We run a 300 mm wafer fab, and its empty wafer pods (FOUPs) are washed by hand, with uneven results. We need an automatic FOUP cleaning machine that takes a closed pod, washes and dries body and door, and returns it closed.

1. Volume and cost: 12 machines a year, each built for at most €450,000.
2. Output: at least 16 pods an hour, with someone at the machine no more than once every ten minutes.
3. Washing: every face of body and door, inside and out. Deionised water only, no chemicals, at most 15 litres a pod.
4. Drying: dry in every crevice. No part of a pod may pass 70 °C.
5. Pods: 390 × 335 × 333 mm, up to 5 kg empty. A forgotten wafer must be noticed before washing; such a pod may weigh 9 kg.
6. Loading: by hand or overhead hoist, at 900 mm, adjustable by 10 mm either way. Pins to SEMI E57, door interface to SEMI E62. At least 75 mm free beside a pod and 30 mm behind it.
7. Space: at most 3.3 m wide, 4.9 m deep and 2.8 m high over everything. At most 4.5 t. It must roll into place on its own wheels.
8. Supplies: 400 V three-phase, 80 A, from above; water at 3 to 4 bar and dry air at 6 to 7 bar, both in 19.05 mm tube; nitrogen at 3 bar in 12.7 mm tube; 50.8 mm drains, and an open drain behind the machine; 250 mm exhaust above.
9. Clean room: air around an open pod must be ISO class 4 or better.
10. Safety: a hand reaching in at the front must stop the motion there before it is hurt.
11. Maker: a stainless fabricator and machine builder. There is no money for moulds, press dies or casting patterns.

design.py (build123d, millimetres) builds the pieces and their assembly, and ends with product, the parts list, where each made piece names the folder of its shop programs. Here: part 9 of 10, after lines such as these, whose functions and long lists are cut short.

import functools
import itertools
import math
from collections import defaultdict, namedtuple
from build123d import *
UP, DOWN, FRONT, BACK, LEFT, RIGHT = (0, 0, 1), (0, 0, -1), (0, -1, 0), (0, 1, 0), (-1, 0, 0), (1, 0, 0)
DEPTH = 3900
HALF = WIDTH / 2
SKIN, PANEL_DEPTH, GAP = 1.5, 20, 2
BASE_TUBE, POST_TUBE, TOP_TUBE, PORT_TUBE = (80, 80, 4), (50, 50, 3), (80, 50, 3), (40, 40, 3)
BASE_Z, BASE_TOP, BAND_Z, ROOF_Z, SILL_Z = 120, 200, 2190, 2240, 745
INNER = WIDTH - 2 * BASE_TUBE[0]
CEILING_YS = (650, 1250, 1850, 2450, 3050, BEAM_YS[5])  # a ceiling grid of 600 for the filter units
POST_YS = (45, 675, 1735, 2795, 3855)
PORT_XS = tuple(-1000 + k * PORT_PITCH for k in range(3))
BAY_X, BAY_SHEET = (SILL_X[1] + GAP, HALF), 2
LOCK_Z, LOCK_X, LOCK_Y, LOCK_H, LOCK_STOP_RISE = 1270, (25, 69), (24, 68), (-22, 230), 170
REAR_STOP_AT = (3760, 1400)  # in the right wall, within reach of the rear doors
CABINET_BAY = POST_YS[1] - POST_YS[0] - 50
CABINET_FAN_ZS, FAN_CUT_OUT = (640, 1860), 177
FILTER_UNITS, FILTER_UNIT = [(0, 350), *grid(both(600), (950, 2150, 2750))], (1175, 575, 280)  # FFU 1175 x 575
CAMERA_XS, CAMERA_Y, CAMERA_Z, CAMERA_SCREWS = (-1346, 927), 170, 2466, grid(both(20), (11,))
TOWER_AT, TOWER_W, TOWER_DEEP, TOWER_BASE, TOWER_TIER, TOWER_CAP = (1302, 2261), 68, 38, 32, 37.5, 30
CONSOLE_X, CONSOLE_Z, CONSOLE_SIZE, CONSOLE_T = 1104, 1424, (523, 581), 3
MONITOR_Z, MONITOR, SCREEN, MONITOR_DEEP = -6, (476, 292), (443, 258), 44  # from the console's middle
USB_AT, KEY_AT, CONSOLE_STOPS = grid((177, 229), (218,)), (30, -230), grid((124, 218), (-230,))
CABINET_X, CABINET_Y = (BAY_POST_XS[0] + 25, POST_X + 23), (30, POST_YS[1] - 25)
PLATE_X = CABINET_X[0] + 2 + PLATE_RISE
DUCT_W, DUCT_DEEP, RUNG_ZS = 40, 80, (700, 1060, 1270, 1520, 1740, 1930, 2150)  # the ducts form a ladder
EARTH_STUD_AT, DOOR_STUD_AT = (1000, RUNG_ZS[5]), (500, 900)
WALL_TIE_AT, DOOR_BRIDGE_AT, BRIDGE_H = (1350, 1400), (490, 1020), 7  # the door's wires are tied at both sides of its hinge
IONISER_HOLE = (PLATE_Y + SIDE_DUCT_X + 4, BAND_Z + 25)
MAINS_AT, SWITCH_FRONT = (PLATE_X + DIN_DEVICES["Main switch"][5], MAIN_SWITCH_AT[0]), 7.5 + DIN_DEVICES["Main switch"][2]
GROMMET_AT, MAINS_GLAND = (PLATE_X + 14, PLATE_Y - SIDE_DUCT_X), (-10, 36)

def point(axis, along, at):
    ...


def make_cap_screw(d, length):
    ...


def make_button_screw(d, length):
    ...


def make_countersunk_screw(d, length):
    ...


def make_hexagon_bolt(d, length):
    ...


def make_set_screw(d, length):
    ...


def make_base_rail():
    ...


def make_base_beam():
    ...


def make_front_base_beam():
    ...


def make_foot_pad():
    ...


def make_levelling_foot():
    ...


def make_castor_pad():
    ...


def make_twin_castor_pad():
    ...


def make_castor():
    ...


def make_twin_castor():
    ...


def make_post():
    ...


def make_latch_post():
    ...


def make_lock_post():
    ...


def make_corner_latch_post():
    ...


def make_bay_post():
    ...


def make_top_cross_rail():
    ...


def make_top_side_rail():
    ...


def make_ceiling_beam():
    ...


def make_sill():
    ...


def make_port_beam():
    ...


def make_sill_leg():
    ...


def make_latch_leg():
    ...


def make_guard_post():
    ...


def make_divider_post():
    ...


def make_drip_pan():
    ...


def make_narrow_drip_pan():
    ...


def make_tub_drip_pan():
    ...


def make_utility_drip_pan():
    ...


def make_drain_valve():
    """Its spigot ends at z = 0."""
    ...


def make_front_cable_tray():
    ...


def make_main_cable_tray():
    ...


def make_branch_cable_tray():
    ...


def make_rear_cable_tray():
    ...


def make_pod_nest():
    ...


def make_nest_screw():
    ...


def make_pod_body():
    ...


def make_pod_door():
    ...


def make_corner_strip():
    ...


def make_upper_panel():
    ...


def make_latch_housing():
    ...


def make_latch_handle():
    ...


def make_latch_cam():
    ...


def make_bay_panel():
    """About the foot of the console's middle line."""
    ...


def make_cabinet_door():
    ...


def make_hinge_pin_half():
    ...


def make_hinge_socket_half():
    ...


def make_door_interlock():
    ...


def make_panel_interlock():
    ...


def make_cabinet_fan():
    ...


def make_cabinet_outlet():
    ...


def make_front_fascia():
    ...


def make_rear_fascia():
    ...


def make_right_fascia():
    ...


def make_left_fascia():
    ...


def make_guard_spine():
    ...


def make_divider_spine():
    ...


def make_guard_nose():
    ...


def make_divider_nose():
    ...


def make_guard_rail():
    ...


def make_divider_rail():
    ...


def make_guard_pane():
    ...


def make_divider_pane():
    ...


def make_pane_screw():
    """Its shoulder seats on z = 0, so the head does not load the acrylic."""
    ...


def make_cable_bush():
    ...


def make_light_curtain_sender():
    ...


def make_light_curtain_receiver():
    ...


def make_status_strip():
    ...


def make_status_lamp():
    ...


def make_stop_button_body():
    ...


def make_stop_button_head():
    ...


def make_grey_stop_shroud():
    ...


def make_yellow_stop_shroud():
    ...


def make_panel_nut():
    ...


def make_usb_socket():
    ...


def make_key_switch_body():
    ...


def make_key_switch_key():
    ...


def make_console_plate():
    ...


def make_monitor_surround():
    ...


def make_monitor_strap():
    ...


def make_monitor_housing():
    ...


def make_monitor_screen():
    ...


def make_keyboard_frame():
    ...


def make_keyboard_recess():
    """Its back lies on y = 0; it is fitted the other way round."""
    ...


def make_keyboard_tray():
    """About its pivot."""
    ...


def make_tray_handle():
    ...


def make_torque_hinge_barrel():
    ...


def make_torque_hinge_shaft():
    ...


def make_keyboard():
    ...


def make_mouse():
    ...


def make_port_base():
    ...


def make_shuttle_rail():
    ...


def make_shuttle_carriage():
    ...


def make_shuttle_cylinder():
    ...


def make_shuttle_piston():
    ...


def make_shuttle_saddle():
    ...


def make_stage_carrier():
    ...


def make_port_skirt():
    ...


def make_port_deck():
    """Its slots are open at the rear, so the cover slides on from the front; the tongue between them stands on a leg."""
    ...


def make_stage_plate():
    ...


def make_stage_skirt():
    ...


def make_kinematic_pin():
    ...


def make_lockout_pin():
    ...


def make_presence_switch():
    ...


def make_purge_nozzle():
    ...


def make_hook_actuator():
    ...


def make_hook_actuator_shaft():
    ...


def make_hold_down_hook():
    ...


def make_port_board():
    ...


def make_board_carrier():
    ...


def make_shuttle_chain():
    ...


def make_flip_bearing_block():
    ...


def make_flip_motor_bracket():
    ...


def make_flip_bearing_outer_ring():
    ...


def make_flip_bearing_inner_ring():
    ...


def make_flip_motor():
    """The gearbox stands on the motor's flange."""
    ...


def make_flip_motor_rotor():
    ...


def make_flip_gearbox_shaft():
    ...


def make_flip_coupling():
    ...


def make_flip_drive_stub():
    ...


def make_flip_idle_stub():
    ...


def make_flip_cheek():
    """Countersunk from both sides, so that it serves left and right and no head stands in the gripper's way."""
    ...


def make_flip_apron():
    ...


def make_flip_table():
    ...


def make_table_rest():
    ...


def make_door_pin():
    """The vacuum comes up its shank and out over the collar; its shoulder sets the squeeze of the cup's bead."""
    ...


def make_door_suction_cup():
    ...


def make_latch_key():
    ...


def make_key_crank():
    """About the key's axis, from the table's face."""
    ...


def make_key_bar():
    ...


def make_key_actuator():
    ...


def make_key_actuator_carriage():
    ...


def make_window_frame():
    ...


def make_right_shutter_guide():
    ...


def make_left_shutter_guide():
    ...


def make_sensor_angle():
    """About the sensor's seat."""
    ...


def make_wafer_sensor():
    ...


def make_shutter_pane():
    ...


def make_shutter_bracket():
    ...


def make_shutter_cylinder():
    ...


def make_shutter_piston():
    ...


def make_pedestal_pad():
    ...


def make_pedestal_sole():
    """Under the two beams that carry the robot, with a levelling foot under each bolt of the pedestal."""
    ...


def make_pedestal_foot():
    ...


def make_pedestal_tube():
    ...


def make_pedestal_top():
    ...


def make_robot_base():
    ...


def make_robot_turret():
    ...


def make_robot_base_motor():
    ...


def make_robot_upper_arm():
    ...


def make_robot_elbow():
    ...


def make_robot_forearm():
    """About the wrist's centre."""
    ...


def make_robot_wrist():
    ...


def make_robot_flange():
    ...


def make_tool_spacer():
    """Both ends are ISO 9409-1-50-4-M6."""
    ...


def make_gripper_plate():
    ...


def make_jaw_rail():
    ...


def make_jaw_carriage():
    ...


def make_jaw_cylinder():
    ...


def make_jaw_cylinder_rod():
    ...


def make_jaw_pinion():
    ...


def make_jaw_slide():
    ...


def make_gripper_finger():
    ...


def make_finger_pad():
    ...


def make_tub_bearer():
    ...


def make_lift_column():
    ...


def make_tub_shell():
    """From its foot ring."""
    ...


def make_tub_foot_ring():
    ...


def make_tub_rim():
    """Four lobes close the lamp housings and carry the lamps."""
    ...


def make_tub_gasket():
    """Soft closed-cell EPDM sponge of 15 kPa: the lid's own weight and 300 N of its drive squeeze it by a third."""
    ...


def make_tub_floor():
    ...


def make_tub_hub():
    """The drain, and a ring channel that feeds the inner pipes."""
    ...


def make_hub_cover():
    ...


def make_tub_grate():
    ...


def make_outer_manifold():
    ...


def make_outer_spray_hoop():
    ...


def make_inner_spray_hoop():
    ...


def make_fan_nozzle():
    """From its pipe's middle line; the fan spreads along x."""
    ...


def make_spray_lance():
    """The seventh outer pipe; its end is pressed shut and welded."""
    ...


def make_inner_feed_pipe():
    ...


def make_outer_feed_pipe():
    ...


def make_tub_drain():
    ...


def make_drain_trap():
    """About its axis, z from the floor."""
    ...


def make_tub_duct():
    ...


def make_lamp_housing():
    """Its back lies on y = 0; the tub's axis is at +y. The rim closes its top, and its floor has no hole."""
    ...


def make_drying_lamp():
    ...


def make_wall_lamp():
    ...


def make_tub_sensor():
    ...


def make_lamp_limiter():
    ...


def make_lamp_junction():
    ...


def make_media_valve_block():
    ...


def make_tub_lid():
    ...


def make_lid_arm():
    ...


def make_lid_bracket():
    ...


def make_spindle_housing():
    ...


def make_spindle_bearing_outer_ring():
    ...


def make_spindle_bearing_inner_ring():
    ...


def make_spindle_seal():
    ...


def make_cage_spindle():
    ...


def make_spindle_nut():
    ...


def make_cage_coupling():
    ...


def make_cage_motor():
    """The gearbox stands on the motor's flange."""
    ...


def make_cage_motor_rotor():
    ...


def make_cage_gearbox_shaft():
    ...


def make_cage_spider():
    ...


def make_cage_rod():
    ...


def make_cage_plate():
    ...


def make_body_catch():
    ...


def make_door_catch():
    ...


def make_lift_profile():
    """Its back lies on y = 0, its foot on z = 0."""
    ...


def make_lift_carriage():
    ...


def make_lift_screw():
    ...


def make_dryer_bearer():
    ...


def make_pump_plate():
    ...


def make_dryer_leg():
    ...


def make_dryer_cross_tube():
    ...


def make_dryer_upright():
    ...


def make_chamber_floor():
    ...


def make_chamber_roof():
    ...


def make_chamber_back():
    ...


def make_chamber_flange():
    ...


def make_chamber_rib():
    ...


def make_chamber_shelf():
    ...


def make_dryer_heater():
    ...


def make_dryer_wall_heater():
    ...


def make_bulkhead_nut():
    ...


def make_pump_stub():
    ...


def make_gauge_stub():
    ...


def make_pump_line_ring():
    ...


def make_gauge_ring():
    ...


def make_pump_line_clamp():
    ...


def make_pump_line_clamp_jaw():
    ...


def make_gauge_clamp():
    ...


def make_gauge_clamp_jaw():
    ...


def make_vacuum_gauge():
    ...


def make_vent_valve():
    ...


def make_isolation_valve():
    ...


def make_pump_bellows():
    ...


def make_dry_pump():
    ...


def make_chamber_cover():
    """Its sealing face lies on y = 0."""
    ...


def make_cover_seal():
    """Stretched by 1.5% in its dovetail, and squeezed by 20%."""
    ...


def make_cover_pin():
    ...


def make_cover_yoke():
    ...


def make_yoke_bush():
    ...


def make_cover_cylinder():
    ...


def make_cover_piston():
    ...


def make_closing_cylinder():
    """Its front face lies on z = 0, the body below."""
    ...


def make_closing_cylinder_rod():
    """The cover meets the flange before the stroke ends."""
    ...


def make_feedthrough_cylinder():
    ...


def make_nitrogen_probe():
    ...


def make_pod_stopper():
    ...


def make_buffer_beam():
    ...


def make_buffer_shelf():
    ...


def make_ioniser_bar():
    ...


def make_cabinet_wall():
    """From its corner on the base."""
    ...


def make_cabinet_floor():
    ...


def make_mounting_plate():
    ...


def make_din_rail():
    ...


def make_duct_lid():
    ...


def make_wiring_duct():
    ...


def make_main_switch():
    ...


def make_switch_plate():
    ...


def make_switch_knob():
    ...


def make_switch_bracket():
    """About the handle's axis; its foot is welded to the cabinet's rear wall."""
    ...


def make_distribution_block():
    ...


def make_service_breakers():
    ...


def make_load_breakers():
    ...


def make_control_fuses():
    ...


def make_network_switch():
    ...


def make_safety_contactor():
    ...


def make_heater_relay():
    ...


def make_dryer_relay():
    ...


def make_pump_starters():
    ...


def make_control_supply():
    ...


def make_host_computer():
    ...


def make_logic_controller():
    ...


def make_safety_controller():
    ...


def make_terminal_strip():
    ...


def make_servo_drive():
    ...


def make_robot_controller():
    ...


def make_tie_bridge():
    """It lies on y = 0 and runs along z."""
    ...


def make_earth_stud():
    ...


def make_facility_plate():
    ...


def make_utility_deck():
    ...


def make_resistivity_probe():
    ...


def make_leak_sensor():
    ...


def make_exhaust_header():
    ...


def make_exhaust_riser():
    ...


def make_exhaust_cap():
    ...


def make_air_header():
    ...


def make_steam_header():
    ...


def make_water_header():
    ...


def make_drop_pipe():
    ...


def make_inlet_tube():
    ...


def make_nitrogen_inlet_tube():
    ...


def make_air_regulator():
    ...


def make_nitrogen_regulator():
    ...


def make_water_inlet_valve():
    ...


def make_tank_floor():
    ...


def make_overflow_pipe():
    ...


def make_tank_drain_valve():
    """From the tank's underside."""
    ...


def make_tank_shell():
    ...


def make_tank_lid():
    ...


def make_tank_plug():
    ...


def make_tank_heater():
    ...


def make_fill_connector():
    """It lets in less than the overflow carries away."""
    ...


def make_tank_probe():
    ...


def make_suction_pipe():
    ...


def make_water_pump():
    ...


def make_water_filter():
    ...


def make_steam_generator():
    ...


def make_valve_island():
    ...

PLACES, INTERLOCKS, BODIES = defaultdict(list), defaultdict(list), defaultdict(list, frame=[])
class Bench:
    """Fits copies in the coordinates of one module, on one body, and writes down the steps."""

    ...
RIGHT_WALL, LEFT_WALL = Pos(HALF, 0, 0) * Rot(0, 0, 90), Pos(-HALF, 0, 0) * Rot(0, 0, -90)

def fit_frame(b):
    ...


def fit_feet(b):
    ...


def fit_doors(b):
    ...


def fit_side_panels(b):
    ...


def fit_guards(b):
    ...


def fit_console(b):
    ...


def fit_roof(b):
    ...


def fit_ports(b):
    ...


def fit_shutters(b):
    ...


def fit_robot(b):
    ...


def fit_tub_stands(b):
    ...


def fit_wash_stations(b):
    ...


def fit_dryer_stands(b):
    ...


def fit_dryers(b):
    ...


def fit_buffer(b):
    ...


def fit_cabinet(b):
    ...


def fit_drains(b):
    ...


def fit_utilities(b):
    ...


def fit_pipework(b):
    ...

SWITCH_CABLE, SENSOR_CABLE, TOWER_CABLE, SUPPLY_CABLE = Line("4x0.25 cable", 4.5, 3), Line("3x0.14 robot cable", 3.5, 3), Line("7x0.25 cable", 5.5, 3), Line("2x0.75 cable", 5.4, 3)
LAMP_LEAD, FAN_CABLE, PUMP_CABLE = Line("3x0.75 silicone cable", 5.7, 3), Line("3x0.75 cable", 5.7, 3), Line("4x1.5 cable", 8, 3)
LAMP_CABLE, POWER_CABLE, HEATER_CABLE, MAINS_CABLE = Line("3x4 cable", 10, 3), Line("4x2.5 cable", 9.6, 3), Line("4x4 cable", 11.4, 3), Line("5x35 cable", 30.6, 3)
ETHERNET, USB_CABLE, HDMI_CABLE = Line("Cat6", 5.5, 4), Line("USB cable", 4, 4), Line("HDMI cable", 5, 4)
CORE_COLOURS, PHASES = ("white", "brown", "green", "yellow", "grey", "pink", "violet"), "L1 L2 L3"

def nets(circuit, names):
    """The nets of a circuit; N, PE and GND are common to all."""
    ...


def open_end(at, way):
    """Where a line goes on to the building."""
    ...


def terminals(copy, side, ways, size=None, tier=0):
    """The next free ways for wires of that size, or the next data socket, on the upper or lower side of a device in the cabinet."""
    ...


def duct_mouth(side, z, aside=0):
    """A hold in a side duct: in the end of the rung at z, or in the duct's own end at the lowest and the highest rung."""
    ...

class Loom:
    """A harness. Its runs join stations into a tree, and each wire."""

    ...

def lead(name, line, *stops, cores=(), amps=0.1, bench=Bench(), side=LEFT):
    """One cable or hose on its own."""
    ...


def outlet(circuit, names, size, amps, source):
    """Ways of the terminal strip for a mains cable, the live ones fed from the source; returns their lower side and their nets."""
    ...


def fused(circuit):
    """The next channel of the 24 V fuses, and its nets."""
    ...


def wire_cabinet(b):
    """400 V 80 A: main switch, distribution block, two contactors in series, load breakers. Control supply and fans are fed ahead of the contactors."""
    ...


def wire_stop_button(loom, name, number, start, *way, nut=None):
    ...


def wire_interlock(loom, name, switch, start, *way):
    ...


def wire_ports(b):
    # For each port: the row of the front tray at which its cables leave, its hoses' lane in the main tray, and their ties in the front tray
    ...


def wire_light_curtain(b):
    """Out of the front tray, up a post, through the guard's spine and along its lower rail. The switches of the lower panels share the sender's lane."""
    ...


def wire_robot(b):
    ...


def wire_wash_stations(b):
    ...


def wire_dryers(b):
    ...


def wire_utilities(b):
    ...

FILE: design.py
def wire_console(b):
    console, plate, z = b.at(Pos(CONSOLE_X, BAY_SHEET, CONSOLE_Z)), "Console plate-1", RUNG_ZS[3]
    with Loom("Console data") as loom:
        mouth, usb = duct_mouth(LEFT, z), [console.tape(plate, (x, CONSOLE_T, USB_AT[0][1] - 50), BACK, RIGHT) for x in (-150, 80)]
        loom.run(mouth, (PLATE_X + 8, 80, z + 10), (PLATE_X + 20, 30, usb[0].at.Z), *usb)
        plugs = ((HDMI_CABLE, "HDMI", "HDMI"), (USB_CABLE, "USB-A", "USB-B"), (SUPPLY_CABLE, 2, "barrel"))
        for k, (line, socket, plug) in enumerate(plugs):
            start = terminals("Control fuses-1" if plug == "barrel" else "Host computer-1", UP, socket)
            end = b.end("Monitor housing-1", plug, (PLATE_X + 36, BAY_SHEET + MONITOR_DEEP, z + (0, 22, -22)[k]), BACK, RIGHT).after("Panel nut-1")
            loom.cable(line, start, loom.run(start, mouth, end), nets("Monitor", "24V GND") if plug == "barrel" else (), 1.1)
        for n, (u, v) in enumerate(USB_AT, 1):
            start = terminals("Host computer-1", UP, "USB-A")
            loom.run(start, mouth)
            loom.cable(USB_CABLE, start, loom.run(usb[1], console.spot((u - 50, 85, v - 20)), console.spot((u, 85, v)), console.end(f"Usb socket-{n}", "USB-B", (u, 24, v), BACK)))
    with Loom("Console switches", console) as loom:
        mouth, start = duct_mouth(LEFT, RUNG_ZS[2]), terminals("Safety controller-1", UP, 11)
        holds = [console.tape(plate, (x, CONSOLE_T, KEY_AT[1] - 52), BACK, RIGHT) for x in (-150, -30, 70)]
        loom.run(start, mouth, *holds)
        loom.cable(SWITCH_CABLE, start, loom.run(holds[1], console.end("Key switch body-1", "solder", (KEY_AT[0], 34, KEY_AT[1] - 10), DOWN, RIGHT, 2)), nets("Mode", "TEST AUTO SERVICE"))
        for number, name in enumerate(("Motion stop", "Emergency stop"), len(PORT_XS) + 1):
            wire_stop_button(loom, name, number, start, holds[2], nut="Panel nut-1")

def wire_roof(b):
    (x, y), top, unit_top = GROMMET_AT, ROOF_Z + SKIN, FILTER_UNIT[2] - 30
    switch = terminals("Main switch-1", UP, 5)
    switch.rung = None
    lead("Mains", MAINS_CABLE, switch, b.gland("Mains gland-1", (*MAINS_AT, top + sum(MAINS_GLAND) / 2), UP), open_end((*MAINS_AT, top + 200), DOWN), cores=nets("Supply", f"{PHASES} N PE"), amps=65)

    units = [b.at(Pos(*at, top + unit_top)) for at in FILTER_UNITS]
    box = lambda k, way: units[k].end(f"Fan filter unit-{k + 1}", "ferrule", (400 + 60 * way[0], 40 * way[1], 15), way, (way[1], way[0], 0), 5)
    on_unit = lambda k, u, v, way: units[k].tape(f"Fan filter unit-{k + 1}", (u, v, 0), UP, way)
    start, cores = outlet("Fans", "L2 N PE", "1.5 mm2", 5.4, ("Service breakers-1", DOWN))
    chain = ((start, duct_mouth(LEFT, RUNG_ZS[-1], 9), (x, y + 9, top + 30), (x - 60, FILTER_UNITS[0][1], top + unit_top), on_unit(0, 560, 0, RIGHT), box(0, RIGHT)),
             (box(0, BACK), on_unit(0, 400, 200, BACK), on_unit(4, 100, -220, RIGHT), box(4, FRONT)),
             *[(box(k, BACK), on_unit(k, 400, 240, BACK), on_unit(k + 1, 400, -240, BACK), box(k + 1, FRONT)) for k in (4, 5)],
             (box(6, BACK), on_unit(6, 150, 200, RIGHT), on_unit(6, -400, 200, RIGHT), box(3, BACK)),
             *[(box(k, FRONT), on_unit(k, 400, -240, BACK), on_unit(k - 1, 400, 240, BACK), box(k - 1, BACK)) for k in (3, 2)])
    for k, stops in enumerate(chain):
        lead(f"Filter unit lead {k + 1}", FAN_CABLE, *stops, cores=cores, amps=0.75 * (len(chain) - k))

    with Loom("Cameras and tower") as loom:
        fascia = lambda *xs: [b.tape("Front fascia-1", (u, SKIN, CAMERA_Z - 70), BACK, RIGHT).after("Tower base-1") for u in xs]
        mouth, left, right = duct_mouth(LEFT, RUNG_ZS[-1], -7), fascia(*range(740, -1200, -240)), fascia(1030, 1180)
        riser = loom.run(mouth, b.breakout((x, y - 7, top + 30), UP))
        loom.run(riser, *left)
        loom.run(riser, *right)
        for n, hold in enumerate((left[-1], riser, right[-1]), 1):
            start, camera = terminals("Network switch-1", UP, "RJ45").threaded(), Bench(PLACES["Camera housing"][n - 1])
            behind = [camera.spot((0, 65, z)) for z in (-75, 0)]
            loom.run(start, mouth)
            loom.cable(ETHERNET, start, loom.run(hold, *behind, camera.end(f"Camera housing-{n}", "RJ45", (0, 0, 0), BACK, RIGHT).threaded()))
        start = terminals("Logic controller-1", UP, 7)
        loom.run(start, mouth)
        tower = b.end("Tower base-1", "lead", (TOWER_AT[0], 0, TOWER_AT[1] + TOWER_BASE / 2), BACK).threaded()
        on_roof = [b.tape("Front roof-1", (u, 70, top), UP, RIGHT) for u in (1030, 1220)]
        loom.cable(TOWER_CABLE, start, loom.run(riser, (x + 40, y - 40, top + 85), *on_roof, tower), nets("Tower", "WHITE BLUE GREEN AMBER RED BUZZER GND"))


def wire_doors(b):
    """The doors' switches, the guard lock and the rear stop button along the top rails, the ioniser, and the cabinet door's fan and earth."""
    rail_x, beam_y, beam_z = INNER / 2 + 3, CEILING_YS[0] - 25, BAND_Z + 25
    with Loom("Door switches") as loom:
        start, entry = terminals("Safety controller-1", UP, 16), b.tape("Ceiling beam-1", (1240, beam_y, beam_z), FRONT, RIGHT)
        side = [b.tape("Top side rail-2", (rail_x, y, BAND_Z), DOWN, BACK) for y in (260, 760, 1200, 1620, 2150, 2680, 3200, 3680)]
        rear = [b.tape("Top cross rail-2", (x, DEPTH - TOP_TUBE[0] + 5, BAND_Z), DOWN, RIGHT) for x in (1150, 600, 100, -330)]
        mouth = duct_mouth(RIGHT, RUNG_ZS[-1], -7)
        loom.run(start, mouth, entry, (1300, beam_y - 20, BAND_Z - 5), (rail_x, beam_y - 120, BAND_Z - 5), side[0])
        loom.run(entry, (1295, beam_y - 35, BAND_Z - 8), (rail_x - 10, beam_y - 35, BAND_Z - 12), *side[1:], *rear)
        for n, (switch, hold) in enumerate(zip(INTERLOCKS["door"], (side[0], side[-1], rear[1], rear[3])), 1):
            wire_interlock(loom, f"Door {n}", switch, start, hold)
        jamb, ways = b.at(RIGHT_WALL * Pos(POST_YS[2], 0, 0)), terminals("Safety controller-1", UP, 10, tier=1)
        loom.run(ways, mouth)
        foot = loom.run(side[3], *[jamb.tape("Lock post-1", (0, PANEL_DEPTH + POST_TUBE[1], z), BACK, UP) for z in (2080, 1880, 1680)])
        for line, x, cores in ((TOWER_CABLE, 11, nets("Guard lock", "24V GND OSSD_A OSSD_B RELEASE CLEAR")), (SWITCH_CABLE, 33, nets("Cell stop", "TEST_A IN_A TEST_B IN_B"))):
            plug = jamb.end("Guard lock-1", "M12 8" if len(cores) > 4 else "M12 4", (LOCK_X[0] + x, LOCK_Y[1] - 12, LOCK_Z + LOCK_H[1]), UP)
            loom.cable(line, ways, loom.run(foot, plug), cores, 0.3)
        (y, z), stop_input = REAR_STOP_AT, terminals("Safety controller-1", DOWN, 4)
        loom.run(stop_input, mouth)
        down = [b.tape("Stop button panel-1", (HALF - SKIN, y, z + rise), LEFT, UP) for rise in (640, 380, 120)]
        wire_stop_button(loom, "Rear stop", len(PLACES["Stop button body"]), stop_input, side[-1], *down, nut=f"Panel nut-{len(PLACES['Panel nut'])}")
    start, cores = fused("Ioniser")
    lead("Ioniser", SUPPLY_CABLE, start, duct_mouth(RIGHT, RUNG_ZS[-1], 8), (PLATE_X + 5, *IONISER_HOLE), (790, *IONISER_HOLE),
         b.tape("Ceiling beam-1", (720, beam_y, beam_z), FRONT, RIGHT), (660, beam_y - 8, BAND_Z - 15), b.end("Ioniser bar-1", "lead", (PORT_XS[1] + 880, CEILING_YS[0], BAND_Z - 30), RIGHT), cores=cores, amps=0.4)

    door = b.at(RIGHT_WALL * Pos(POST_YS[0] + 50, 0, 0))
    with Loom("Cabinet door", door, RIGHT) as loom:
        start, y, (u, v) = terminals("Terminal strip-1", DOWN, 4, "4 mm2", 1), CABINET_Y[1] - 2, DOOR_STUD_AT  # bridged to the ways of the filter units
        wall = [b.tape("Cabinet wall-1", (x, y, RUNG_ZS[3]), FRONT, RIGHT) for x in (960, 1100, 1240)]
        jamb, leaf = b.tie("Cabinet wall-1", point("y", y, WALL_TIE_AT), FRONT, UP), door.tie("Tie bridge-1", point("y", SKIN + BRIDGE_H, DOOR_BRIDGE_AT), BACK, UP)
        loom.run(loom.run(start, duct_mouth(RIGHT, RUNG_ZS[3]), *wall, jamb), (440, 110, 1210), leaf, cover="white spiral")
        loom.cable(FAN_CABLE, start, loom.run(leaf, door.end("Cabinet fan-1", "ferrule", (CABINET_BAY / 2, 18, CABINET_FAN_ZS[0] + 88), UP, RIGHT, 5)), nets("Fans", "L2 N PE"))
        loom.wires("4 mm2", start, loom.run(leaf, door.end("Earth stud-2", "ring M8", (u, SKIN + 6, v), UP, BACK)), ["PE"])


if __name__ == "__main__":
    for fit in (fit_frame, fit_dryer_stands, fit_tub_stands, fit_drains, fit_feet, fit_utilities, fit_wash_stations, fit_pipework, fit_dryers,
                fit_robot, fit_ports, fit_guards, fit_shutters, fit_buffer, fit_cabinet, wire_cabinet, wire_ports, wire_light_curtain, wire_robot,
                wire_wash_stations, wire_dryers, wire_utilities, fit_console, wire_console, fit_doors, fit_side_panels, wire_doors, fit_roof, wire_roof):
        fit(Bench())

    assembly = Compound(children=[
        *[place * make_base_rail() for place in PLACES["Base rail"]],  # Base rail
        *[place * make_front_base_beam() for place in PLACES["Front base beam"]],  # Front base beam
        *[place * make_base_beam() for place in PLACES["Base beam"]],  # Base beam
        *[place * make_foot_pad() for place in PLACES["Foot pad"]],  # Foot pad
        *[place * make_castor_pad() for place in PLACES["Castor pad"]],  # Castor pad
        *[place * make_twin_castor_pad() for place in PLACES["Twin castor pad"]],  # Twin castor pad
        *[place * make_pedestal_sole() for place in PLACES["Pedestal sole"]],  # Pedestal sole
        *[place * make_drip_pan() for place in PLACES["Drip pan"]],  # Drip pan
        *[place * make_narrow_drip_pan() for place in PLACES["Narrow drip pan"]],  # Narrow drip pan
        *[place * make_tub_drip_pan() for place in PLACES["Tub drip pan"]],  # Tub drip pan
        *[place * make_drain_valve() for place in PLACES["Drain valve"]],  # Drain valve
        *[place * make_utility_drip_pan() for place in PLACES["Utility drip pan"]],  # Utility drip pan
        *[place * make_main_cable_tray() for place in PLACES["Main cable tray"]],  # Main cable tray
        *[place * make_front_cable_tray() for place in PLACES["Front cable tray"]],  # Front cable tray
        *[place * make_branch_cable_tray() for place in PLACES["Branch cable tray"]],  # Branch cable tray
        *[place * make_pedestal_pad() for place in PLACES["Pedestal pad"]],  # Pedestal pad
        *[place * make_post() for place in PLACES["Post"]],  # Post
        *[place * make_latch_post() for place in PLACES["Latch post"]],  # Latch post
        *[place * make_lock_post() for place in PLACES["Lock post"]],  # Lock post
        *[place * make_corner_latch_post() for place in PLACES["Corner latch post"]],  # Corner latch post
        *[place * make_bay_post() for place in PLACES["Bay post"]],  # Bay post
        *[place * make_latch_leg() for place in PLACES["Latch leg"]],  # Latch leg
        *[place * make_sill() for place in PLACES["Sill"]],  # Sill
        *[place * make_sill_leg() for place in PLACES["Sill leg"]],  # Sill leg
        *[place * make_port_beam() for place in PLACES["Port beam"]],  # Port beam
        *[place * make_guard_post() for place in PLACES["Guard post"]],  # Guard post
        *[place * make_divider_post() for place in PLACES["Divider post"]],  # Divider post
        *[place * make_cabinet_wall() for place in PLACES["Cabinet wall"]],  # Cabinet wall
        *[place * make_cabinet_floor() for place in PLACES["Cabinet floor"]],  # Cabinet floor
        *[place * make_buffer_beam() for place in PLACES["Buffer beam"]],  # Buffer beam
        *[place * make_top_cross_rail() for place in PLACES["Top cross rail"]],  # Top cross rail
        *[place * make_top_side_rail() for place in PLACES["Top side rail"]],  # Top side rail
        *[place * make_ceiling_beam() for place in PLACES["Ceiling beam"]],  # Ceiling beam
        *[place * make_corner_strip() for place in PLACES["Corner strip"]],  # Corner strip
        *[place * make_front_fascia() for place in PLACES["Front fascia"]],  # Front fascia
        *[place * make_rear_fascia() for place in PLACES["Rear fascia"]],  # Rear fascia
        *[place * make_left_fascia() for place in PLACES["Left fascia"]],  # Left fascia
        *[place * make_right_fascia() for place in PLACES["Right fascia"]],  # Right fascia
        *[place * make_dryer_bearer() for place in PLACES["Dryer bearer"]],  # Dryer bearer
        *[place * make_pump_plate() for place in PLACES["Pump plate"]],  # Pump plate
        *[place * make_dryer_leg() for place in PLACES["Dryer leg"]],  # Dryer leg
        *[place * make_dryer_cross_tube() for place in PLACES["Dryer cross tube"]],  # Dryer cross tube
        *[place * make_dryer_upright() for place in PLACES["Dryer upright"]],  # Dryer upright
        *[place * make_tub_bearer() for place in PLACES["Tub bearer"]],  # Tub bearer
        *[place * make_lift_column() for place in PLACES["Lift column"]],  # Lift column
        *[place * make_lamp_junction() for place in PLACES["Lamp junction"]],  # Lamp junction
        *[place * make_button_screw(5, 10) for place in PLACES["Button screw M5x10"]],  # Button screw M5x10
        *[place * make_drain_trap() for place in PLACES["Drain trap"]],  # Drain trap
        *[place * make_resistivity_probe() for place in PLACES["Resistivity probe"]],  # Resistivity probe
        *[place * make_leak_sensor() for place in PLACES["Leak sensor"]],  # Leak sensor
        *[place * make_levelling_foot() for place in PLACES["Levelling foot"]],  # Levelling foot
        *[place * make_castor() for place in PLACES["Castor"]],  # Castor
        *[place * make_twin_castor() for place in PLACES["Twin castor"]],  # Twin castor
        *[place * make_hexagon_bolt(8, 16) for place in PLACES["Hexagon bolt M8x16"]],  # Hexagon bolt M8x16
        *[place * make_utility_deck() for place in PLACES["Utility deck"]],  # Utility deck
        *[place * make_tank_floor() for place in PLACES["Tank floor"]],  # Tank floor
        *[place * make_overflow_pipe() for place in PLACES["Overflow pipe"]],  # Overflow pipe
        *[place * make_tank_drain_valve() for place in PLACES["Tank drain valve"]],  # Tank drain valve
        *[place * make_tank_shell() for place in PLACES["Tank shell"]],  # Tank shell
        *[place * make_suction_pipe() for place in PLACES["Suction pipe"]],  # Suction pipe
        *[place * make_tank_lid() for place in PLACES["Tank lid"]],  # Tank lid
        *[place * make_tank_heater() for place in PLACES["Tank heater"]],  # Tank heater
        *[place * make_tank_probe() for place in PLACES["Tank probe"]],  # Tank probe
        *[place * make_fill_connector() for place in PLACES["Fill connector"]],  # Fill connector
        *[place * make_tank_plug() for place in PLACES["Tank plug"]],  # Tank plug
        *[place * make_cap_screw(6, 12) for place in PLACES["Cap screw M6x12"]],  # Cap screw M6x12
        *[place * make_water_pump() for place in PLACES["Water pump"]],  # Water pump
        *[place * make_water_filter() for place in PLACES["Water filter"]],  # Water filter
        *[place * make_steam_generator() for place in PLACES["Steam generator"]],  # Steam generator
        *[place * make_valve_island() for place in PLACES["Valve island"]],  # Valve island
        *[place * make_tub_hub() for place in PLACES["Tub hub"]],  # Tub hub
        *[place * make_hub_cover() for place in PLACES["Hub cover"]],  # Hub cover
        *[place * make_inner_spray_hoop() for place in PLACES["Inner spray hoop"]],  # Inner spray hoop
        *[place * make_fan_nozzle() for place in PLACES["Fan nozzle"]],  # Fan nozzle
        *[place * make_tub_floor() for place in PLACES["Tub floor"]],  # Tub floor
        *[place * make_outer_manifold() for place in PLACES["Outer manifold"]],  # Outer manifold
        *[place * make_outer_spray_hoop() for place in PLACES["Outer spray hoop"]],  # Outer spray hoop
        *[place * make_spray_lance() for place in PLACES["Spray lance"]],  # Spray lance
        *[place * make_tub_shell() for place in PLACES["Tub shell"]],  # Tub shell
        *[place * make_tub_foot_ring() for place in PLACES["Tub foot ring"]],  # Tub foot ring
        *[place * make_tub_rim() for place in PLACES["Tub rim"]],  # Tub rim
        *[place * make_outer_feed_pipe() for place in PLACES["Outer feed pipe"]],  # Outer feed pipe
        *[place * make_inner_feed_pipe() for place in PLACES["Inner feed pipe"]],  # Inner feed pipe
        *[place * make_lamp_housing() for place in PLACES["Lamp housing"]],  # Lamp housing
        *[place * make_tub_drain() for place in PLACES["Tub drain"]],  # Tub drain
        *[place * make_tub_grate() for place in PLACES["Tub grate"]],  # Tub grate
        *[place * make_wall_lamp() for place in PLACES["Wall lamp"]],  # Wall lamp
        *[place * make_drying_lamp() for place in PLACES["Drying lamp"]],  # Drying lamp
        *[place * make_lamp_limiter() for place in PLACES["Lamp limiter"]],  # Lamp limiter
        *[place * make_tub_sensor() for place in PLACES["Tub sensor"]],  # Tub sensor
        *[place * make_tub_gasket() for place in PLACES["Tub gasket"]],  # Tub gasket
        *[place * make_cap_screw(6, 16) for place in PLACES["Cap screw M6x16"]],  # Cap screw M6x16
        *[place * make_media_valve_block() for place in PLACES["Media valve block"]],  # Media valve block
        *[place * make_tub_duct() for place in PLACES["Tub duct"]],  # Tub duct
        *[place * make_lift_profile() for place in PLACES["Lift profile"]],  # Lift profile
        *[place * make_lift_carriage() for place in PLACES["Lift carriage"]],  # Lift carriage
        *[place * make_lift_screw() for place in PLACES["Lift screw"]],  # Lift screw
        *[place * make_cap_screw(8, 16) for place in PLACES["Cap screw M8x16"]],  # Cap screw M8x16
        *[place * make_tub_lid() for place in PLACES["Tub lid"]],  # Tub lid
        *[place * make_spindle_housing() for place in PLACES["Spindle housing"]],  # Spindle housing
        *[place * make_lid_arm() for place in PLACES["Lid arm"]],  # Lid arm
        *[place * make_lid_bracket() for place in PLACES["Lid bracket"]],  # Lid bracket
        *[place * make_spindle_bearing_outer_ring() for place in PLACES["Spindle bearing outer ring"]],  # Spindle bearing outer ring
        *[place * make_spindle_bearing_inner_ring() for place in PLACES["Spindle bearing inner ring"]],  # Spindle bearing inner ring
        *[place * make_spindle_seal() for place in PLACES["Spindle seal"]],  # Spindle seal
        *[place * make_cage_spider() for place in PLACES["Cage spider"]],  # Cage spider
        *[place * make_cage_spindle() for place in PLACES["Cage spindle"]],  # Cage spindle
        *[place * make_cage_rod() for place in PLACES["Cage rod"]],  # Cage rod
        *[place * make_cage_plate() for place in PLACES["Cage plate"]],  # Cage plate
        *[place * make_body_catch() for place in PLACES["Body catch"]],  # Body catch
        *[place * make_pod_nest() for place in PLACES["Pod nest"]],  # Pod nest
        *[place * make_nest_screw() for place in PLACES["Nest screw"]],  # Nest screw
        *[place * make_door_catch() for place in PLACES["Door catch"]],  # Door catch
        *[place * make_spindle_nut() for place in PLACES["Spindle nut"]],  # Spindle nut
        *[place * make_cage_coupling() for place in PLACES["Cage coupling"]],  # Cage coupling
        *[place * make_cage_motor() for place in PLACES["Cage motor"]],  # Cage motor
        *[place * make_cage_motor_rotor() for place in PLACES["Cage motor rotor"]],  # Cage motor rotor
        *[place * make_cage_gearbox_shaft() for place in PLACES["Cage gearbox shaft"]],  # Cage gearbox shaft
        *[place * make_cap_screw(6, 20) for place in PLACES["Cap screw M6x20"]],  # Cap screw M6x20
        *[place * make_cap_screw(8, 25) for place in PLACES["Cap screw M8x25"]],  # Cap screw M8x25
        *[place * make_pod_body() for place in PLACES["Pod body"]],  # Pod body
        *[place * make_pod_door() for place in PLACES["Pod door"]],  # Pod door
        *[place * make_rear_cable_tray() for place in PLACES["Rear cable tray"]],  # Rear cable tray
        *[place * make_drop_pipe() for place in PLACES["Drop pipe"]],  # Drop pipe
        *[place * make_air_header() for place in PLACES["Air header"]],  # Air header
        *[place * make_steam_header() for place in PLACES["Steam header"]],  # Steam header
        *[place * make_water_header() for place in PLACES["Water header"]],  # Water header
        *[place * make_air_regulator() for place in PLACES["Air regulator"]],  # Air regulator
        *[place * make_water_inlet_valve() for place in PLACES["Water inlet valve"]],  # Water inlet valve
        *[place * make_facility_plate() for place in PLACES["Facility plate"]],  # Facility plate
        *[place * make_inlet_tube() for place in PLACES["Inlet tube"]],  # Inlet tube
        *[place * make_nitrogen_inlet_tube() for place in PLACES["Nitrogen inlet tube"]],  # Nitrogen inlet tube
        *[place * make_nitrogen_regulator() for place in PLACES["Nitrogen regulator"]],  # Nitrogen regulator
        *[place * make_exhaust_header() for place in PLACES["Exhaust header"]],  # Exhaust header
        *[place * make_exhaust_riser() for place in PLACES["Exhaust riser"]],  # Exhaust riser
        *[place * make_exhaust_cap() for place in PLACES["Exhaust cap"]],  # Exhaust cap
        *[place * make_dry_pump() for place in PLACES["Dry pump"]],  # Dry pump
        *[place * make_cap_screw(8, 12) for place in PLACES["Cap screw M8x12"]],  # Cap screw M8x12
        *[place * make_pump_line_ring() for place in PLACES["Pump line ring"]],  # Pump line ring
        *[place * make_pump_bellows() for place in PLACES["Pump bellows"]],  # Pump bellows
        *[place * make_pump_line_clamp_jaw() for place in PLACES["Pump line clamp jaw"]],  # Pump line clamp jaw
        *[place * make_pump_line_clamp() for place in PLACES["Pump line clamp"]],  # Pump line clamp
        *[place * make_isolation_valve() for place in PLACES["Isolation valve"]],  # Isolation valve
        *[place * make_chamber_floor() for place in PLACES["Chamber floor"]],  # Chamber floor
        *[place * make_chamber_roof() for place in PLACES["Chamber roof"]],  # Chamber roof
        *[place * make_chamber_rib() for place in PLACES["Chamber rib"]],  # Chamber rib
        *[place * make_chamber_back() for place in PLACES["Chamber back"]],  # Chamber back
        *[place * make_chamber_flange() for place in PLACES["Chamber flange"]],  # Chamber flange
        *[place * make_pump_stub() for place in PLACES["Pump stub"]],  # Pump stub
        *[place * make_gauge_stub() for place in PLACES["Gauge stub"]],  # Gauge stub
        *[place * make_chamber_shelf() for place in PLACES["Chamber shelf"]],  # Chamber shelf
        *[place * make_dryer_heater() for place in PLACES["Dryer heater"]],  # Dryer heater
        *[place * make_dryer_wall_heater() for place in PLACES["Dryer wall heater"]],  # Dryer wall heater
        *[place * make_bulkhead_nut() for place in PLACES["Bulkhead nut"]],  # Bulkhead nut
        *[place * make_gauge_ring() for place in PLACES["Gauge ring"]],  # Gauge ring
        *[place * make_vacuum_gauge() for place in PLACES["Vacuum gauge"]],  # Vacuum gauge
        *[place * make_gauge_clamp_jaw() for place in PLACES["Gauge clamp jaw"]],  # Gauge clamp jaw
        *[place * make_gauge_clamp() for place in PLACES["Gauge clamp"]],  # Gauge clamp
        *[place * make_vent_valve() for place in PLACES["Vent valve"]],  # Vent valve
        *[place * make_feedthrough_cylinder() for place in PLACES["Feedthrough cylinder"]],  # Feedthrough cylinder
        *[place * make_nitrogen_probe() for place in PLACES["Nitrogen probe"]],  # Nitrogen probe
        *[place * make_cover_cylinder() for place in PLACES["Cover cylinder"]],  # Cover cylinder
        *[place * make_cover_piston() for place in PLACES["Cover piston"]],  # Cover piston
        *[place * make_cover_yoke() for place in PLACES["Cover yoke"]],  # Cover yoke
        *[place * make_yoke_bush() for place in PLACES["Yoke bush"]],  # Yoke bush
        *[place * make_closing_cylinder() for place in PLACES["Closing cylinder"]],  # Closing cylinder
        *[place * make_closing_cylinder_rod() for place in PLACES["Closing cylinder rod"]],  # Closing cylinder rod
        *[place * make_countersunk_screw(8, 60) for place in PLACES["Countersunk screw M8x60"]],  # Countersunk screw M8x60
        *[place * make_chamber_cover() for place in PLACES["Chamber cover"]],  # Chamber cover
        *[place * make_cover_pin() for place in PLACES["Cover pin"]],  # Cover pin
        *[place * make_cover_seal() for place in PLACES["Cover seal"]],  # Cover seal
        *[place * make_pod_stopper() for place in PLACES["Pod stopper"]],  # Pod stopper
        *[place * make_cap_screw(8, 65) for place in PLACES["Cap screw M8x65"]],  # Cap screw M8x65
        *[place * make_pedestal_tube() for place in PLACES["Pedestal tube"]],  # Pedestal tube
        *[place * make_pedestal_foot() for place in PLACES["Pedestal foot"]],  # Pedestal foot
        *[place * make_pedestal_top() for place in PLACES["Pedestal top"]],  # Pedestal top
        *[place * make_hexagon_bolt(16, 35) for place in PLACES["Hexagon bolt M16x35"]],  # Hexagon bolt M16x35
        *[place * make_robot_base() for place in PLACES["Robot base"]],  # Robot base
        *[place * make_robot_turret() for place in PLACES["Robot turret"]],  # Robot turret
        *[place * make_robot_upper_arm() for place in PLACES["Robot upper arm"]],  # Robot upper arm
        *[place * make_robot_elbow() for place in PLACES["Robot elbow"]],  # Robot elbow
        *[place * make_robot_forearm() for place in PLACES["Robot forearm"]],  # Robot forearm
        *[place * make_robot_wrist() for place in PLACES["Robot wrist"]],  # Robot wrist
        *[place * make_robot_flange() for place in PLACES["Robot flange"]],  # Robot flange
        *[place * make_robot_base_motor() for place in PLACES["Robot base motor"]],  # Robot base motor
        *[place * make_hexagon_bolt(16, 40) for place in PLACES["Hexagon bolt M16x40"]],  # Hexagon bolt M16x40
        *[place * make_tool_spacer() for place in PLACES["Tool spacer"]],  # Tool spacer
        *[place * make_gripper_plate() for place in PLACES["Gripper plate"]],  # Gripper plate
        *[place * make_cap_screw(6, 85) for place in PLACES["Cap screw M6x85"]],  # Cap screw M6x85
        *[place * make_jaw_rail() for place in PLACES["Jaw rail"]],  # Jaw rail
        *[place * make_jaw_carriage() for place in PLACES["Jaw carriage"]],  # Jaw carriage
        *[place * make_cap_screw(4, 16) for place in PLACES["Cap screw M4x16"]],  # Cap screw M4x16
        *[place * make_jaw_cylinder() for place in PLACES["Jaw cylinder"]],  # Jaw cylinder
        *[place * make_jaw_pinion() for place in PLACES["Jaw pinion"]],  # Jaw pinion
        *[place * make_jaw_cylinder_rod() for place in PLACES["Jaw cylinder rod"]],  # Jaw cylinder rod
        *[place * make_cap_screw(5, 20) for place in PLACES["Cap screw M5x20"]],  # Cap screw M5x20
        *[place * make_jaw_slide() for place in PLACES["Jaw slide"]],  # Jaw slide
        *[place * make_gripper_finger() for place in PLACES["Gripper finger"]],  # Gripper finger
        *[place * make_finger_pad() for place in PLACES["Finger pad"]],  # Finger pad
        *[place * make_countersunk_screw(6, 25) for place in PLACES["Countersunk screw M6x25"]],  # Countersunk screw M6x25
        *[place * make_port_base() for place in PLACES["Port base"]],  # Port base
        *[place * make_shuttle_rail() for place in PLACES["Shuttle rail"]],  # Shuttle rail
        *[place * make_shuttle_carriage() for place in PLACES["Shuttle carriage"]],  # Shuttle carriage
        *[place * make_shuttle_cylinder() for place in PLACES["Shuttle cylinder"]],  # Shuttle cylinder
        *[place * make_shuttle_piston() for place in PLACES["Shuttle piston"]],  # Shuttle piston
        *[place * make_shuttle_saddle() for place in PLACES["Shuttle saddle"]],  # Shuttle saddle
        *[place * make_stage_carrier() for place in PLACES["Stage carrier"]],  # Stage carrier
        *[place * make_cap_screw(4, 25) for place in PLACES["Cap screw M4x25"]],  # Cap screw M4x25
        *[place * make_countersunk_screw(5, 16) for place in PLACES["Countersunk screw M5x16"]],  # Countersunk screw M5x16
        *[place * make_shuttle_chain() for place in PLACES["Shuttle chain"]],  # Shuttle chain
        *[place * make_port_skirt() for place in PLACES["Port skirt"]],  # Port skirt
        *[place * make_port_deck() for place in PLACES["Port deck"]],  # Port deck
        *[place * make_button_screw(4, 8) for place in PLACES["Button screw M4x8"]],  # Button screw M4x8
        *[place * make_stage_plate() for place in PLACES["Stage plate"]],  # Stage plate
        *[place * make_stage_skirt() for place in PLACES["Stage skirt"]],  # Stage skirt
        *[place * make_kinematic_pin() for place in PLACES["Kinematic pin"]],  # Kinematic pin
        *[place * make_lockout_pin() for place in PLACES["Lockout pin"]],  # Lockout pin
        *[place * make_presence_switch() for place in PLACES["Presence switch"]],  # Presence switch
        *[place * make_purge_nozzle() for place in PLACES["Purge nozzle"]],  # Purge nozzle
        *[place * make_hook_actuator() for place in PLACES["Hook actuator"]],  # Hook actuator
        *[place * make_hook_actuator_shaft() for place in PLACES["Hook actuator shaft"]],  # Hook actuator shaft
        *[place * make_cap_screw(4, 35) for place in PLACES["Cap screw M4x35"]],  # Cap screw M4x35
        *[place * make_hold_down_hook() for place in PLACES["Hold down hook"]],  # Hold down hook
        *[place * make_countersunk_screw(5, 20) for place in PLACES["Countersunk screw M5x20"]],  # Countersunk screw M5x20
        *[place * make_flip_bearing_block() for place in PLACES["Flip bearing block"]],  # Flip bearing block
        *[place * make_flip_bearing_outer_ring() for place in PLACES["Flip bearing outer ring"]],  # Flip bearing outer ring
        *[place * make_flip_bearing_inner_ring() for place in PLACES["Flip bearing inner ring"]],  # Flip bearing inner ring
        *[place * make_flip_motor_bracket() for place in PLACES["Flip motor bracket"]],  # Flip motor bracket
        *[place * make_flip_motor() for place in PLACES["Flip motor"]],  # Flip motor
        *[place * make_flip_motor_rotor() for place in PLACES["Flip motor rotor"]],  # Flip motor rotor
        *[place * make_flip_gearbox_shaft() for place in PLACES["Flip gearbox shaft"]],  # Flip gearbox shaft
        *[place * make_flip_coupling() for place in PLACES["Flip coupling"]],  # Flip coupling
        *[place * make_table_rest() for place in PLACES["Table rest"]],  # Table rest
        *[place * make_flip_table() for place in PLACES["Flip table"]],  # Flip table
        *[place * make_door_suction_cup() for place in PLACES["Door suction cup"]],  # Door suction cup
        *[place * make_door_pin() for place in PLACES["Door pin"]],  # Door pin
        *[place * make_latch_key() for place in PLACES["Latch key"]],  # Latch key
        *[place * make_key_crank() for place in PLACES["Key crank"]],  # Key crank
        *[place * make_set_screw(4, 6) for place in PLACES["Set screw M4x6"]],  # Set screw M4x6
        *[place * make_key_actuator() for place in PLACES["Key actuator"]],  # Key actuator
        *[place * make_key_actuator_carriage() for place in PLACES["Key actuator carriage"]],  # Key actuator carriage

        *[place * make_key_bar() for place in PLACES["Key bar"]],  # Key bar
        *[place * make_flip_apron() for place in PLACES["Flip apron"]],  # Flip apron
        *[place * make_flip_cheek() for place in PLACES["Flip cheek"]],  # Flip cheek
        *[place * make_flip_drive_stub() for place in PLACES["Flip drive stub"]],  # Flip drive stub
        *[place * make_flip_idle_stub() for place in PLACES["Flip idle stub"]],  # Flip idle stub
        *[place * make_board_carrier() for place in PLACES["Board carrier"]],  # Board carrier
        *[place * make_port_board() for place in PLACES["Port board"]],  # Port board
        *[place * make_cap_screw(3, 16) for place in PLACES["Cap screw M3x16"]],  # Cap screw M3x16
        *[place * make_guard_nose() for place in PLACES["Guard nose"]],  # Guard nose
        *[place * make_guard_rail() for place in PLACES["Guard rail"]],  # Guard rail
        *[place * make_guard_pane() for place in PLACES["Guard pane"]],  # Guard pane
        *[place * make_guard_spine() for place in PLACES["Guard spine"]],  # Guard spine
        *[place * make_countersunk_screw(8, 35) for place in PLACES["Countersunk screw M8x35"]],  # Countersunk screw M8x35
        *[place * make_pane_screw() for place in PLACES["Pane screw"]],  # Pane screw
        *[place * make_light_curtain_sender() for place in PLACES["Light curtain sender"]],  # Light curtain sender
        *[place * make_button_screw(5, 12) for place in PLACES["Button screw M5x12"]],  # Button screw M5x12
        *[place * make_cable_bush() for place in PLACES["Cable bush"]],  # Cable bush
        *[place * make_divider_nose() for place in PLACES["Divider nose"]],  # Divider nose
        *[place * make_divider_rail() for place in PLACES["Divider rail"]],  # Divider rail
        *[place * make_divider_pane() for place in PLACES["Divider pane"]],  # Divider pane
        *[place * make_divider_spine() for place in PLACES["Divider spine"]],  # Divider spine
        *[place * make_light_curtain_receiver() for place in PLACES["Light curtain receiver"]],  # Light curtain receiver
        *[place * make_upper_panel() for place in PLACES["Upper panel"]],  # Upper panel
        *[place * make_sensor_angle() for place in PLACES["Sensor angle"]],  # Sensor angle
        *[place * make_window_frame() for place in PLACES["Window frame"]],  # Window frame
        *[place * make_left_shutter_guide() for place in PLACES["Left shutter guide"]],  # Left shutter guide
        *[place * make_right_shutter_guide() for place in PLACES["Right shutter guide"]],  # Right shutter guide
        *[place * make_cap_screw(4, 80) for place in PLACES["Cap screw M4x80"]],  # Cap screw M4x80
        *[place * make_wafer_sensor() for place in PLACES["Wafer sensor"]],  # Wafer sensor
        *[place * make_panel_interlock() for place in PLACES["Panel interlock"]],  # Panel interlock
        *[place * make_status_strip() for place in PLACES["Status strip"]],  # Status strip
        *[place * make_button_screw(4, 6) for place in PLACES["Button screw M4x6"]],  # Button screw M4x6
        *[place * make_status_lamp() for place in PLACES["Status lamp red"]],  # Status lamp red
        *[place * make_status_lamp() for place in PLACES["Status lamp amber"]],  # Status lamp amber
        *[place * make_status_lamp() for place in PLACES["Status lamp white"]],  # Status lamp white
        *[place * make_status_lamp() for place in PLACES["Status lamp blue"]],  # Status lamp blue
        *[place * make_status_lamp() for place in PLACES["Status lamp green"]],  # Status lamp green
        *[place * make_stop_button_body() for place in PLACES["Stop button body"]],  # Stop button body
        *[place * make_stop_button_head() for place in PLACES["Stop button head"]],  # Stop button head
        *[place * make_shutter_pane() for place in PLACES["Shutter pane"]],  # Shutter pane
        *[place * make_shutter_cylinder() for place in PLACES["Shutter cylinder"]],  # Shutter cylinder
        *[place * make_shutter_piston() for place in PLACES["Shutter piston"]],  # Shutter piston
        *[place * make_shutter_bracket() for place in PLACES["Shutter bracket"]],  # Shutter bracket
        *[place * make_buffer_shelf() for place in PLACES["Buffer shelf"]],  # Buffer shelf
        *[place * make_ioniser_bar() for place in PLACES["Ioniser bar"]],  # Ioniser bar
        *[place * make_mounting_plate() for place in PLACES["Mounting plate"]],  # Mounting plate
        *[place * make_din_rail() for place in PLACES["Din rail"]],  # Din rail
        *[place * make_safety_contactor() for place in PLACES["Safety contactor"]],  # Safety contactor
        *[place * make_distribution_block() for place in PLACES["Distribution block"]],  # Distribution block
        *[place * make_service_breakers() for place in PLACES["Service breakers"]],  # Service breakers
        *[place * make_main_switch() for place in PLACES["Main switch"]],  # Main switch
        *[place * make_dryer_relay() for place in PLACES["Dryer relay"]],  # Dryer relay
        *[place * make_load_breakers() for place in PLACES["Load breakers"]],  # Load breakers
        *[place * make_heater_relay() for place in PLACES["Heater relay"]],  # Heater relay
        *[place * make_terminal_strip() for place in PLACES["Terminal strip"]],  # Terminal strip
        *[place * make_control_fuses() for place in PLACES["Control fuses"]],  # Control fuses
        *[place * make_host_computer() for place in PLACES["Host computer"]],  # Host computer
        *[place * make_network_switch() for place in PLACES["Network switch"]],  # Network switch
        *[place * make_control_supply() for place in PLACES["Control supply"]],  # Control supply
        *[place * make_pump_starters() for place in PLACES["Pump starters"]],  # Pump starters
        *[place * make_logic_controller() for place in PLACES["Logic controller"]],  # Logic controller
        *[place * make_safety_controller() for place in PLACES["Safety controller"]],  # Safety controller
        *[place * make_servo_drive() for place in PLACES["Servo drive"]],  # Servo drive
        *[place * make_wiring_duct() for place in PLACES["Wiring duct"]],  # Wiring duct
        *[place * make_earth_stud() for place in PLACES["Earth stud"]],  # Earth stud
        *[place * make_robot_controller() for place in PLACES["Robot controller"]],  # Robot controller
        *[place * make_bay_panel() for place in PLACES["Bay panel"]],  # Bay panel
        *[place * make_keyboard_recess() for place in PLACES["Keyboard recess"]],  # Keyboard recess
        *[place * make_keyboard_frame() for place in PLACES["Keyboard frame"]],  # Keyboard frame
        *[place * make_keyboard_tray() for place in PLACES["Keyboard tray"]],  # Keyboard tray
        *[place * make_tray_handle() for place in PLACES["Tray handle"]],  # Tray handle
        *[place * make_countersunk_screw(3, 8) for place in PLACES["Countersunk screw M3x8"]],  # Countersunk screw M3x8
        *[place * make_keyboard() for place in PLACES["Keyboard"]],  # Keyboard
        *[place * make_mouse() for place in PLACES["Mouse"]],  # Mouse
        *[place * make_torque_hinge_barrel() for place in PLACES["Torque hinge barrel"]],  # Torque hinge barrel
        *[place * make_torque_hinge_shaft() for place in PLACES["Torque hinge shaft"]],  # Torque hinge shaft
        *[place * make_console_plate() for place in PLACES["Console plate"]],  # Console plate
        *[place * make_monitor_surround() for place in PLACES["Monitor surround"]],  # Monitor surround
        *[place * make_monitor_strap() for place in PLACES["Monitor strap"]],  # Monitor strap
        *[place * make_monitor_housing() for place in PLACES["Monitor housing"]],  # Monitor housing
        *[place * make_monitor_screen() for place in PLACES["Monitor screen"]],  # Monitor screen
        *[place * make_usb_socket() for place in PLACES["Usb socket"]],  # Usb socket
        *[place * make_key_switch_body() for place in PLACES["Key switch body"]],  # Key switch body
        *[place * make_key_switch_key() for place in PLACES["Key switch key"]],  # Key switch key
        *[place * make_grey_stop_shroud() for place in PLACES["Grey stop shroud"]],  # Grey stop shroud
        *[place * make_yellow_stop_shroud() for place in PLACES["Yellow stop shroud"]],  # Yellow stop shroud
        *[place * make_panel_nut() for place in PLACES["Panel nut"]],  # Panel nut
        *[place * make_duct_lid() for place in PLACES["Duct lid"]],  # Duct lid
        *[place * make_switch_bracket() for place in PLACES["Switch bracket"]],  # Switch bracket
        *[place * make_switch_plate() for place in PLACES["Switch plate"]],  # Switch plate
        *[place * make_switch_knob() for place in PLACES["Switch knob"]],  # Switch knob
        *[place * make_hinge_pin_half() for place in PLACES["Hinge pin half"]],  # Hinge pin half
        *[place * make_door_interlock() for place in PLACES["Door interlock"]],  # Door interlock
        *[place * make_cabinet_door() for place in PLACES["Cabinet door"]],  # Cabinet door
        *[place * make_hinge_socket_half() for place in PLACES["Hinge socket half"]],  # Hinge socket half
        *[place * make_tie_bridge() for place in PLACES["Tie bridge"]],  # Tie bridge
        *[place * make_cabinet_fan() for place in PLACES["Cabinet fan"]],  # Cabinet fan
        *[place * make_cabinet_outlet() for place in PLACES["Cabinet outlet"]],  # Cabinet outlet
        *[place * make_latch_housing() for place in PLACES["Latch housing"]],  # Latch housing
        *[place * make_latch_handle() for place in PLACES["Latch handle"]],  # Latch handle
        *[place * make_latch_cam() for place in PLACES["Latch cam"]],  # Latch cam
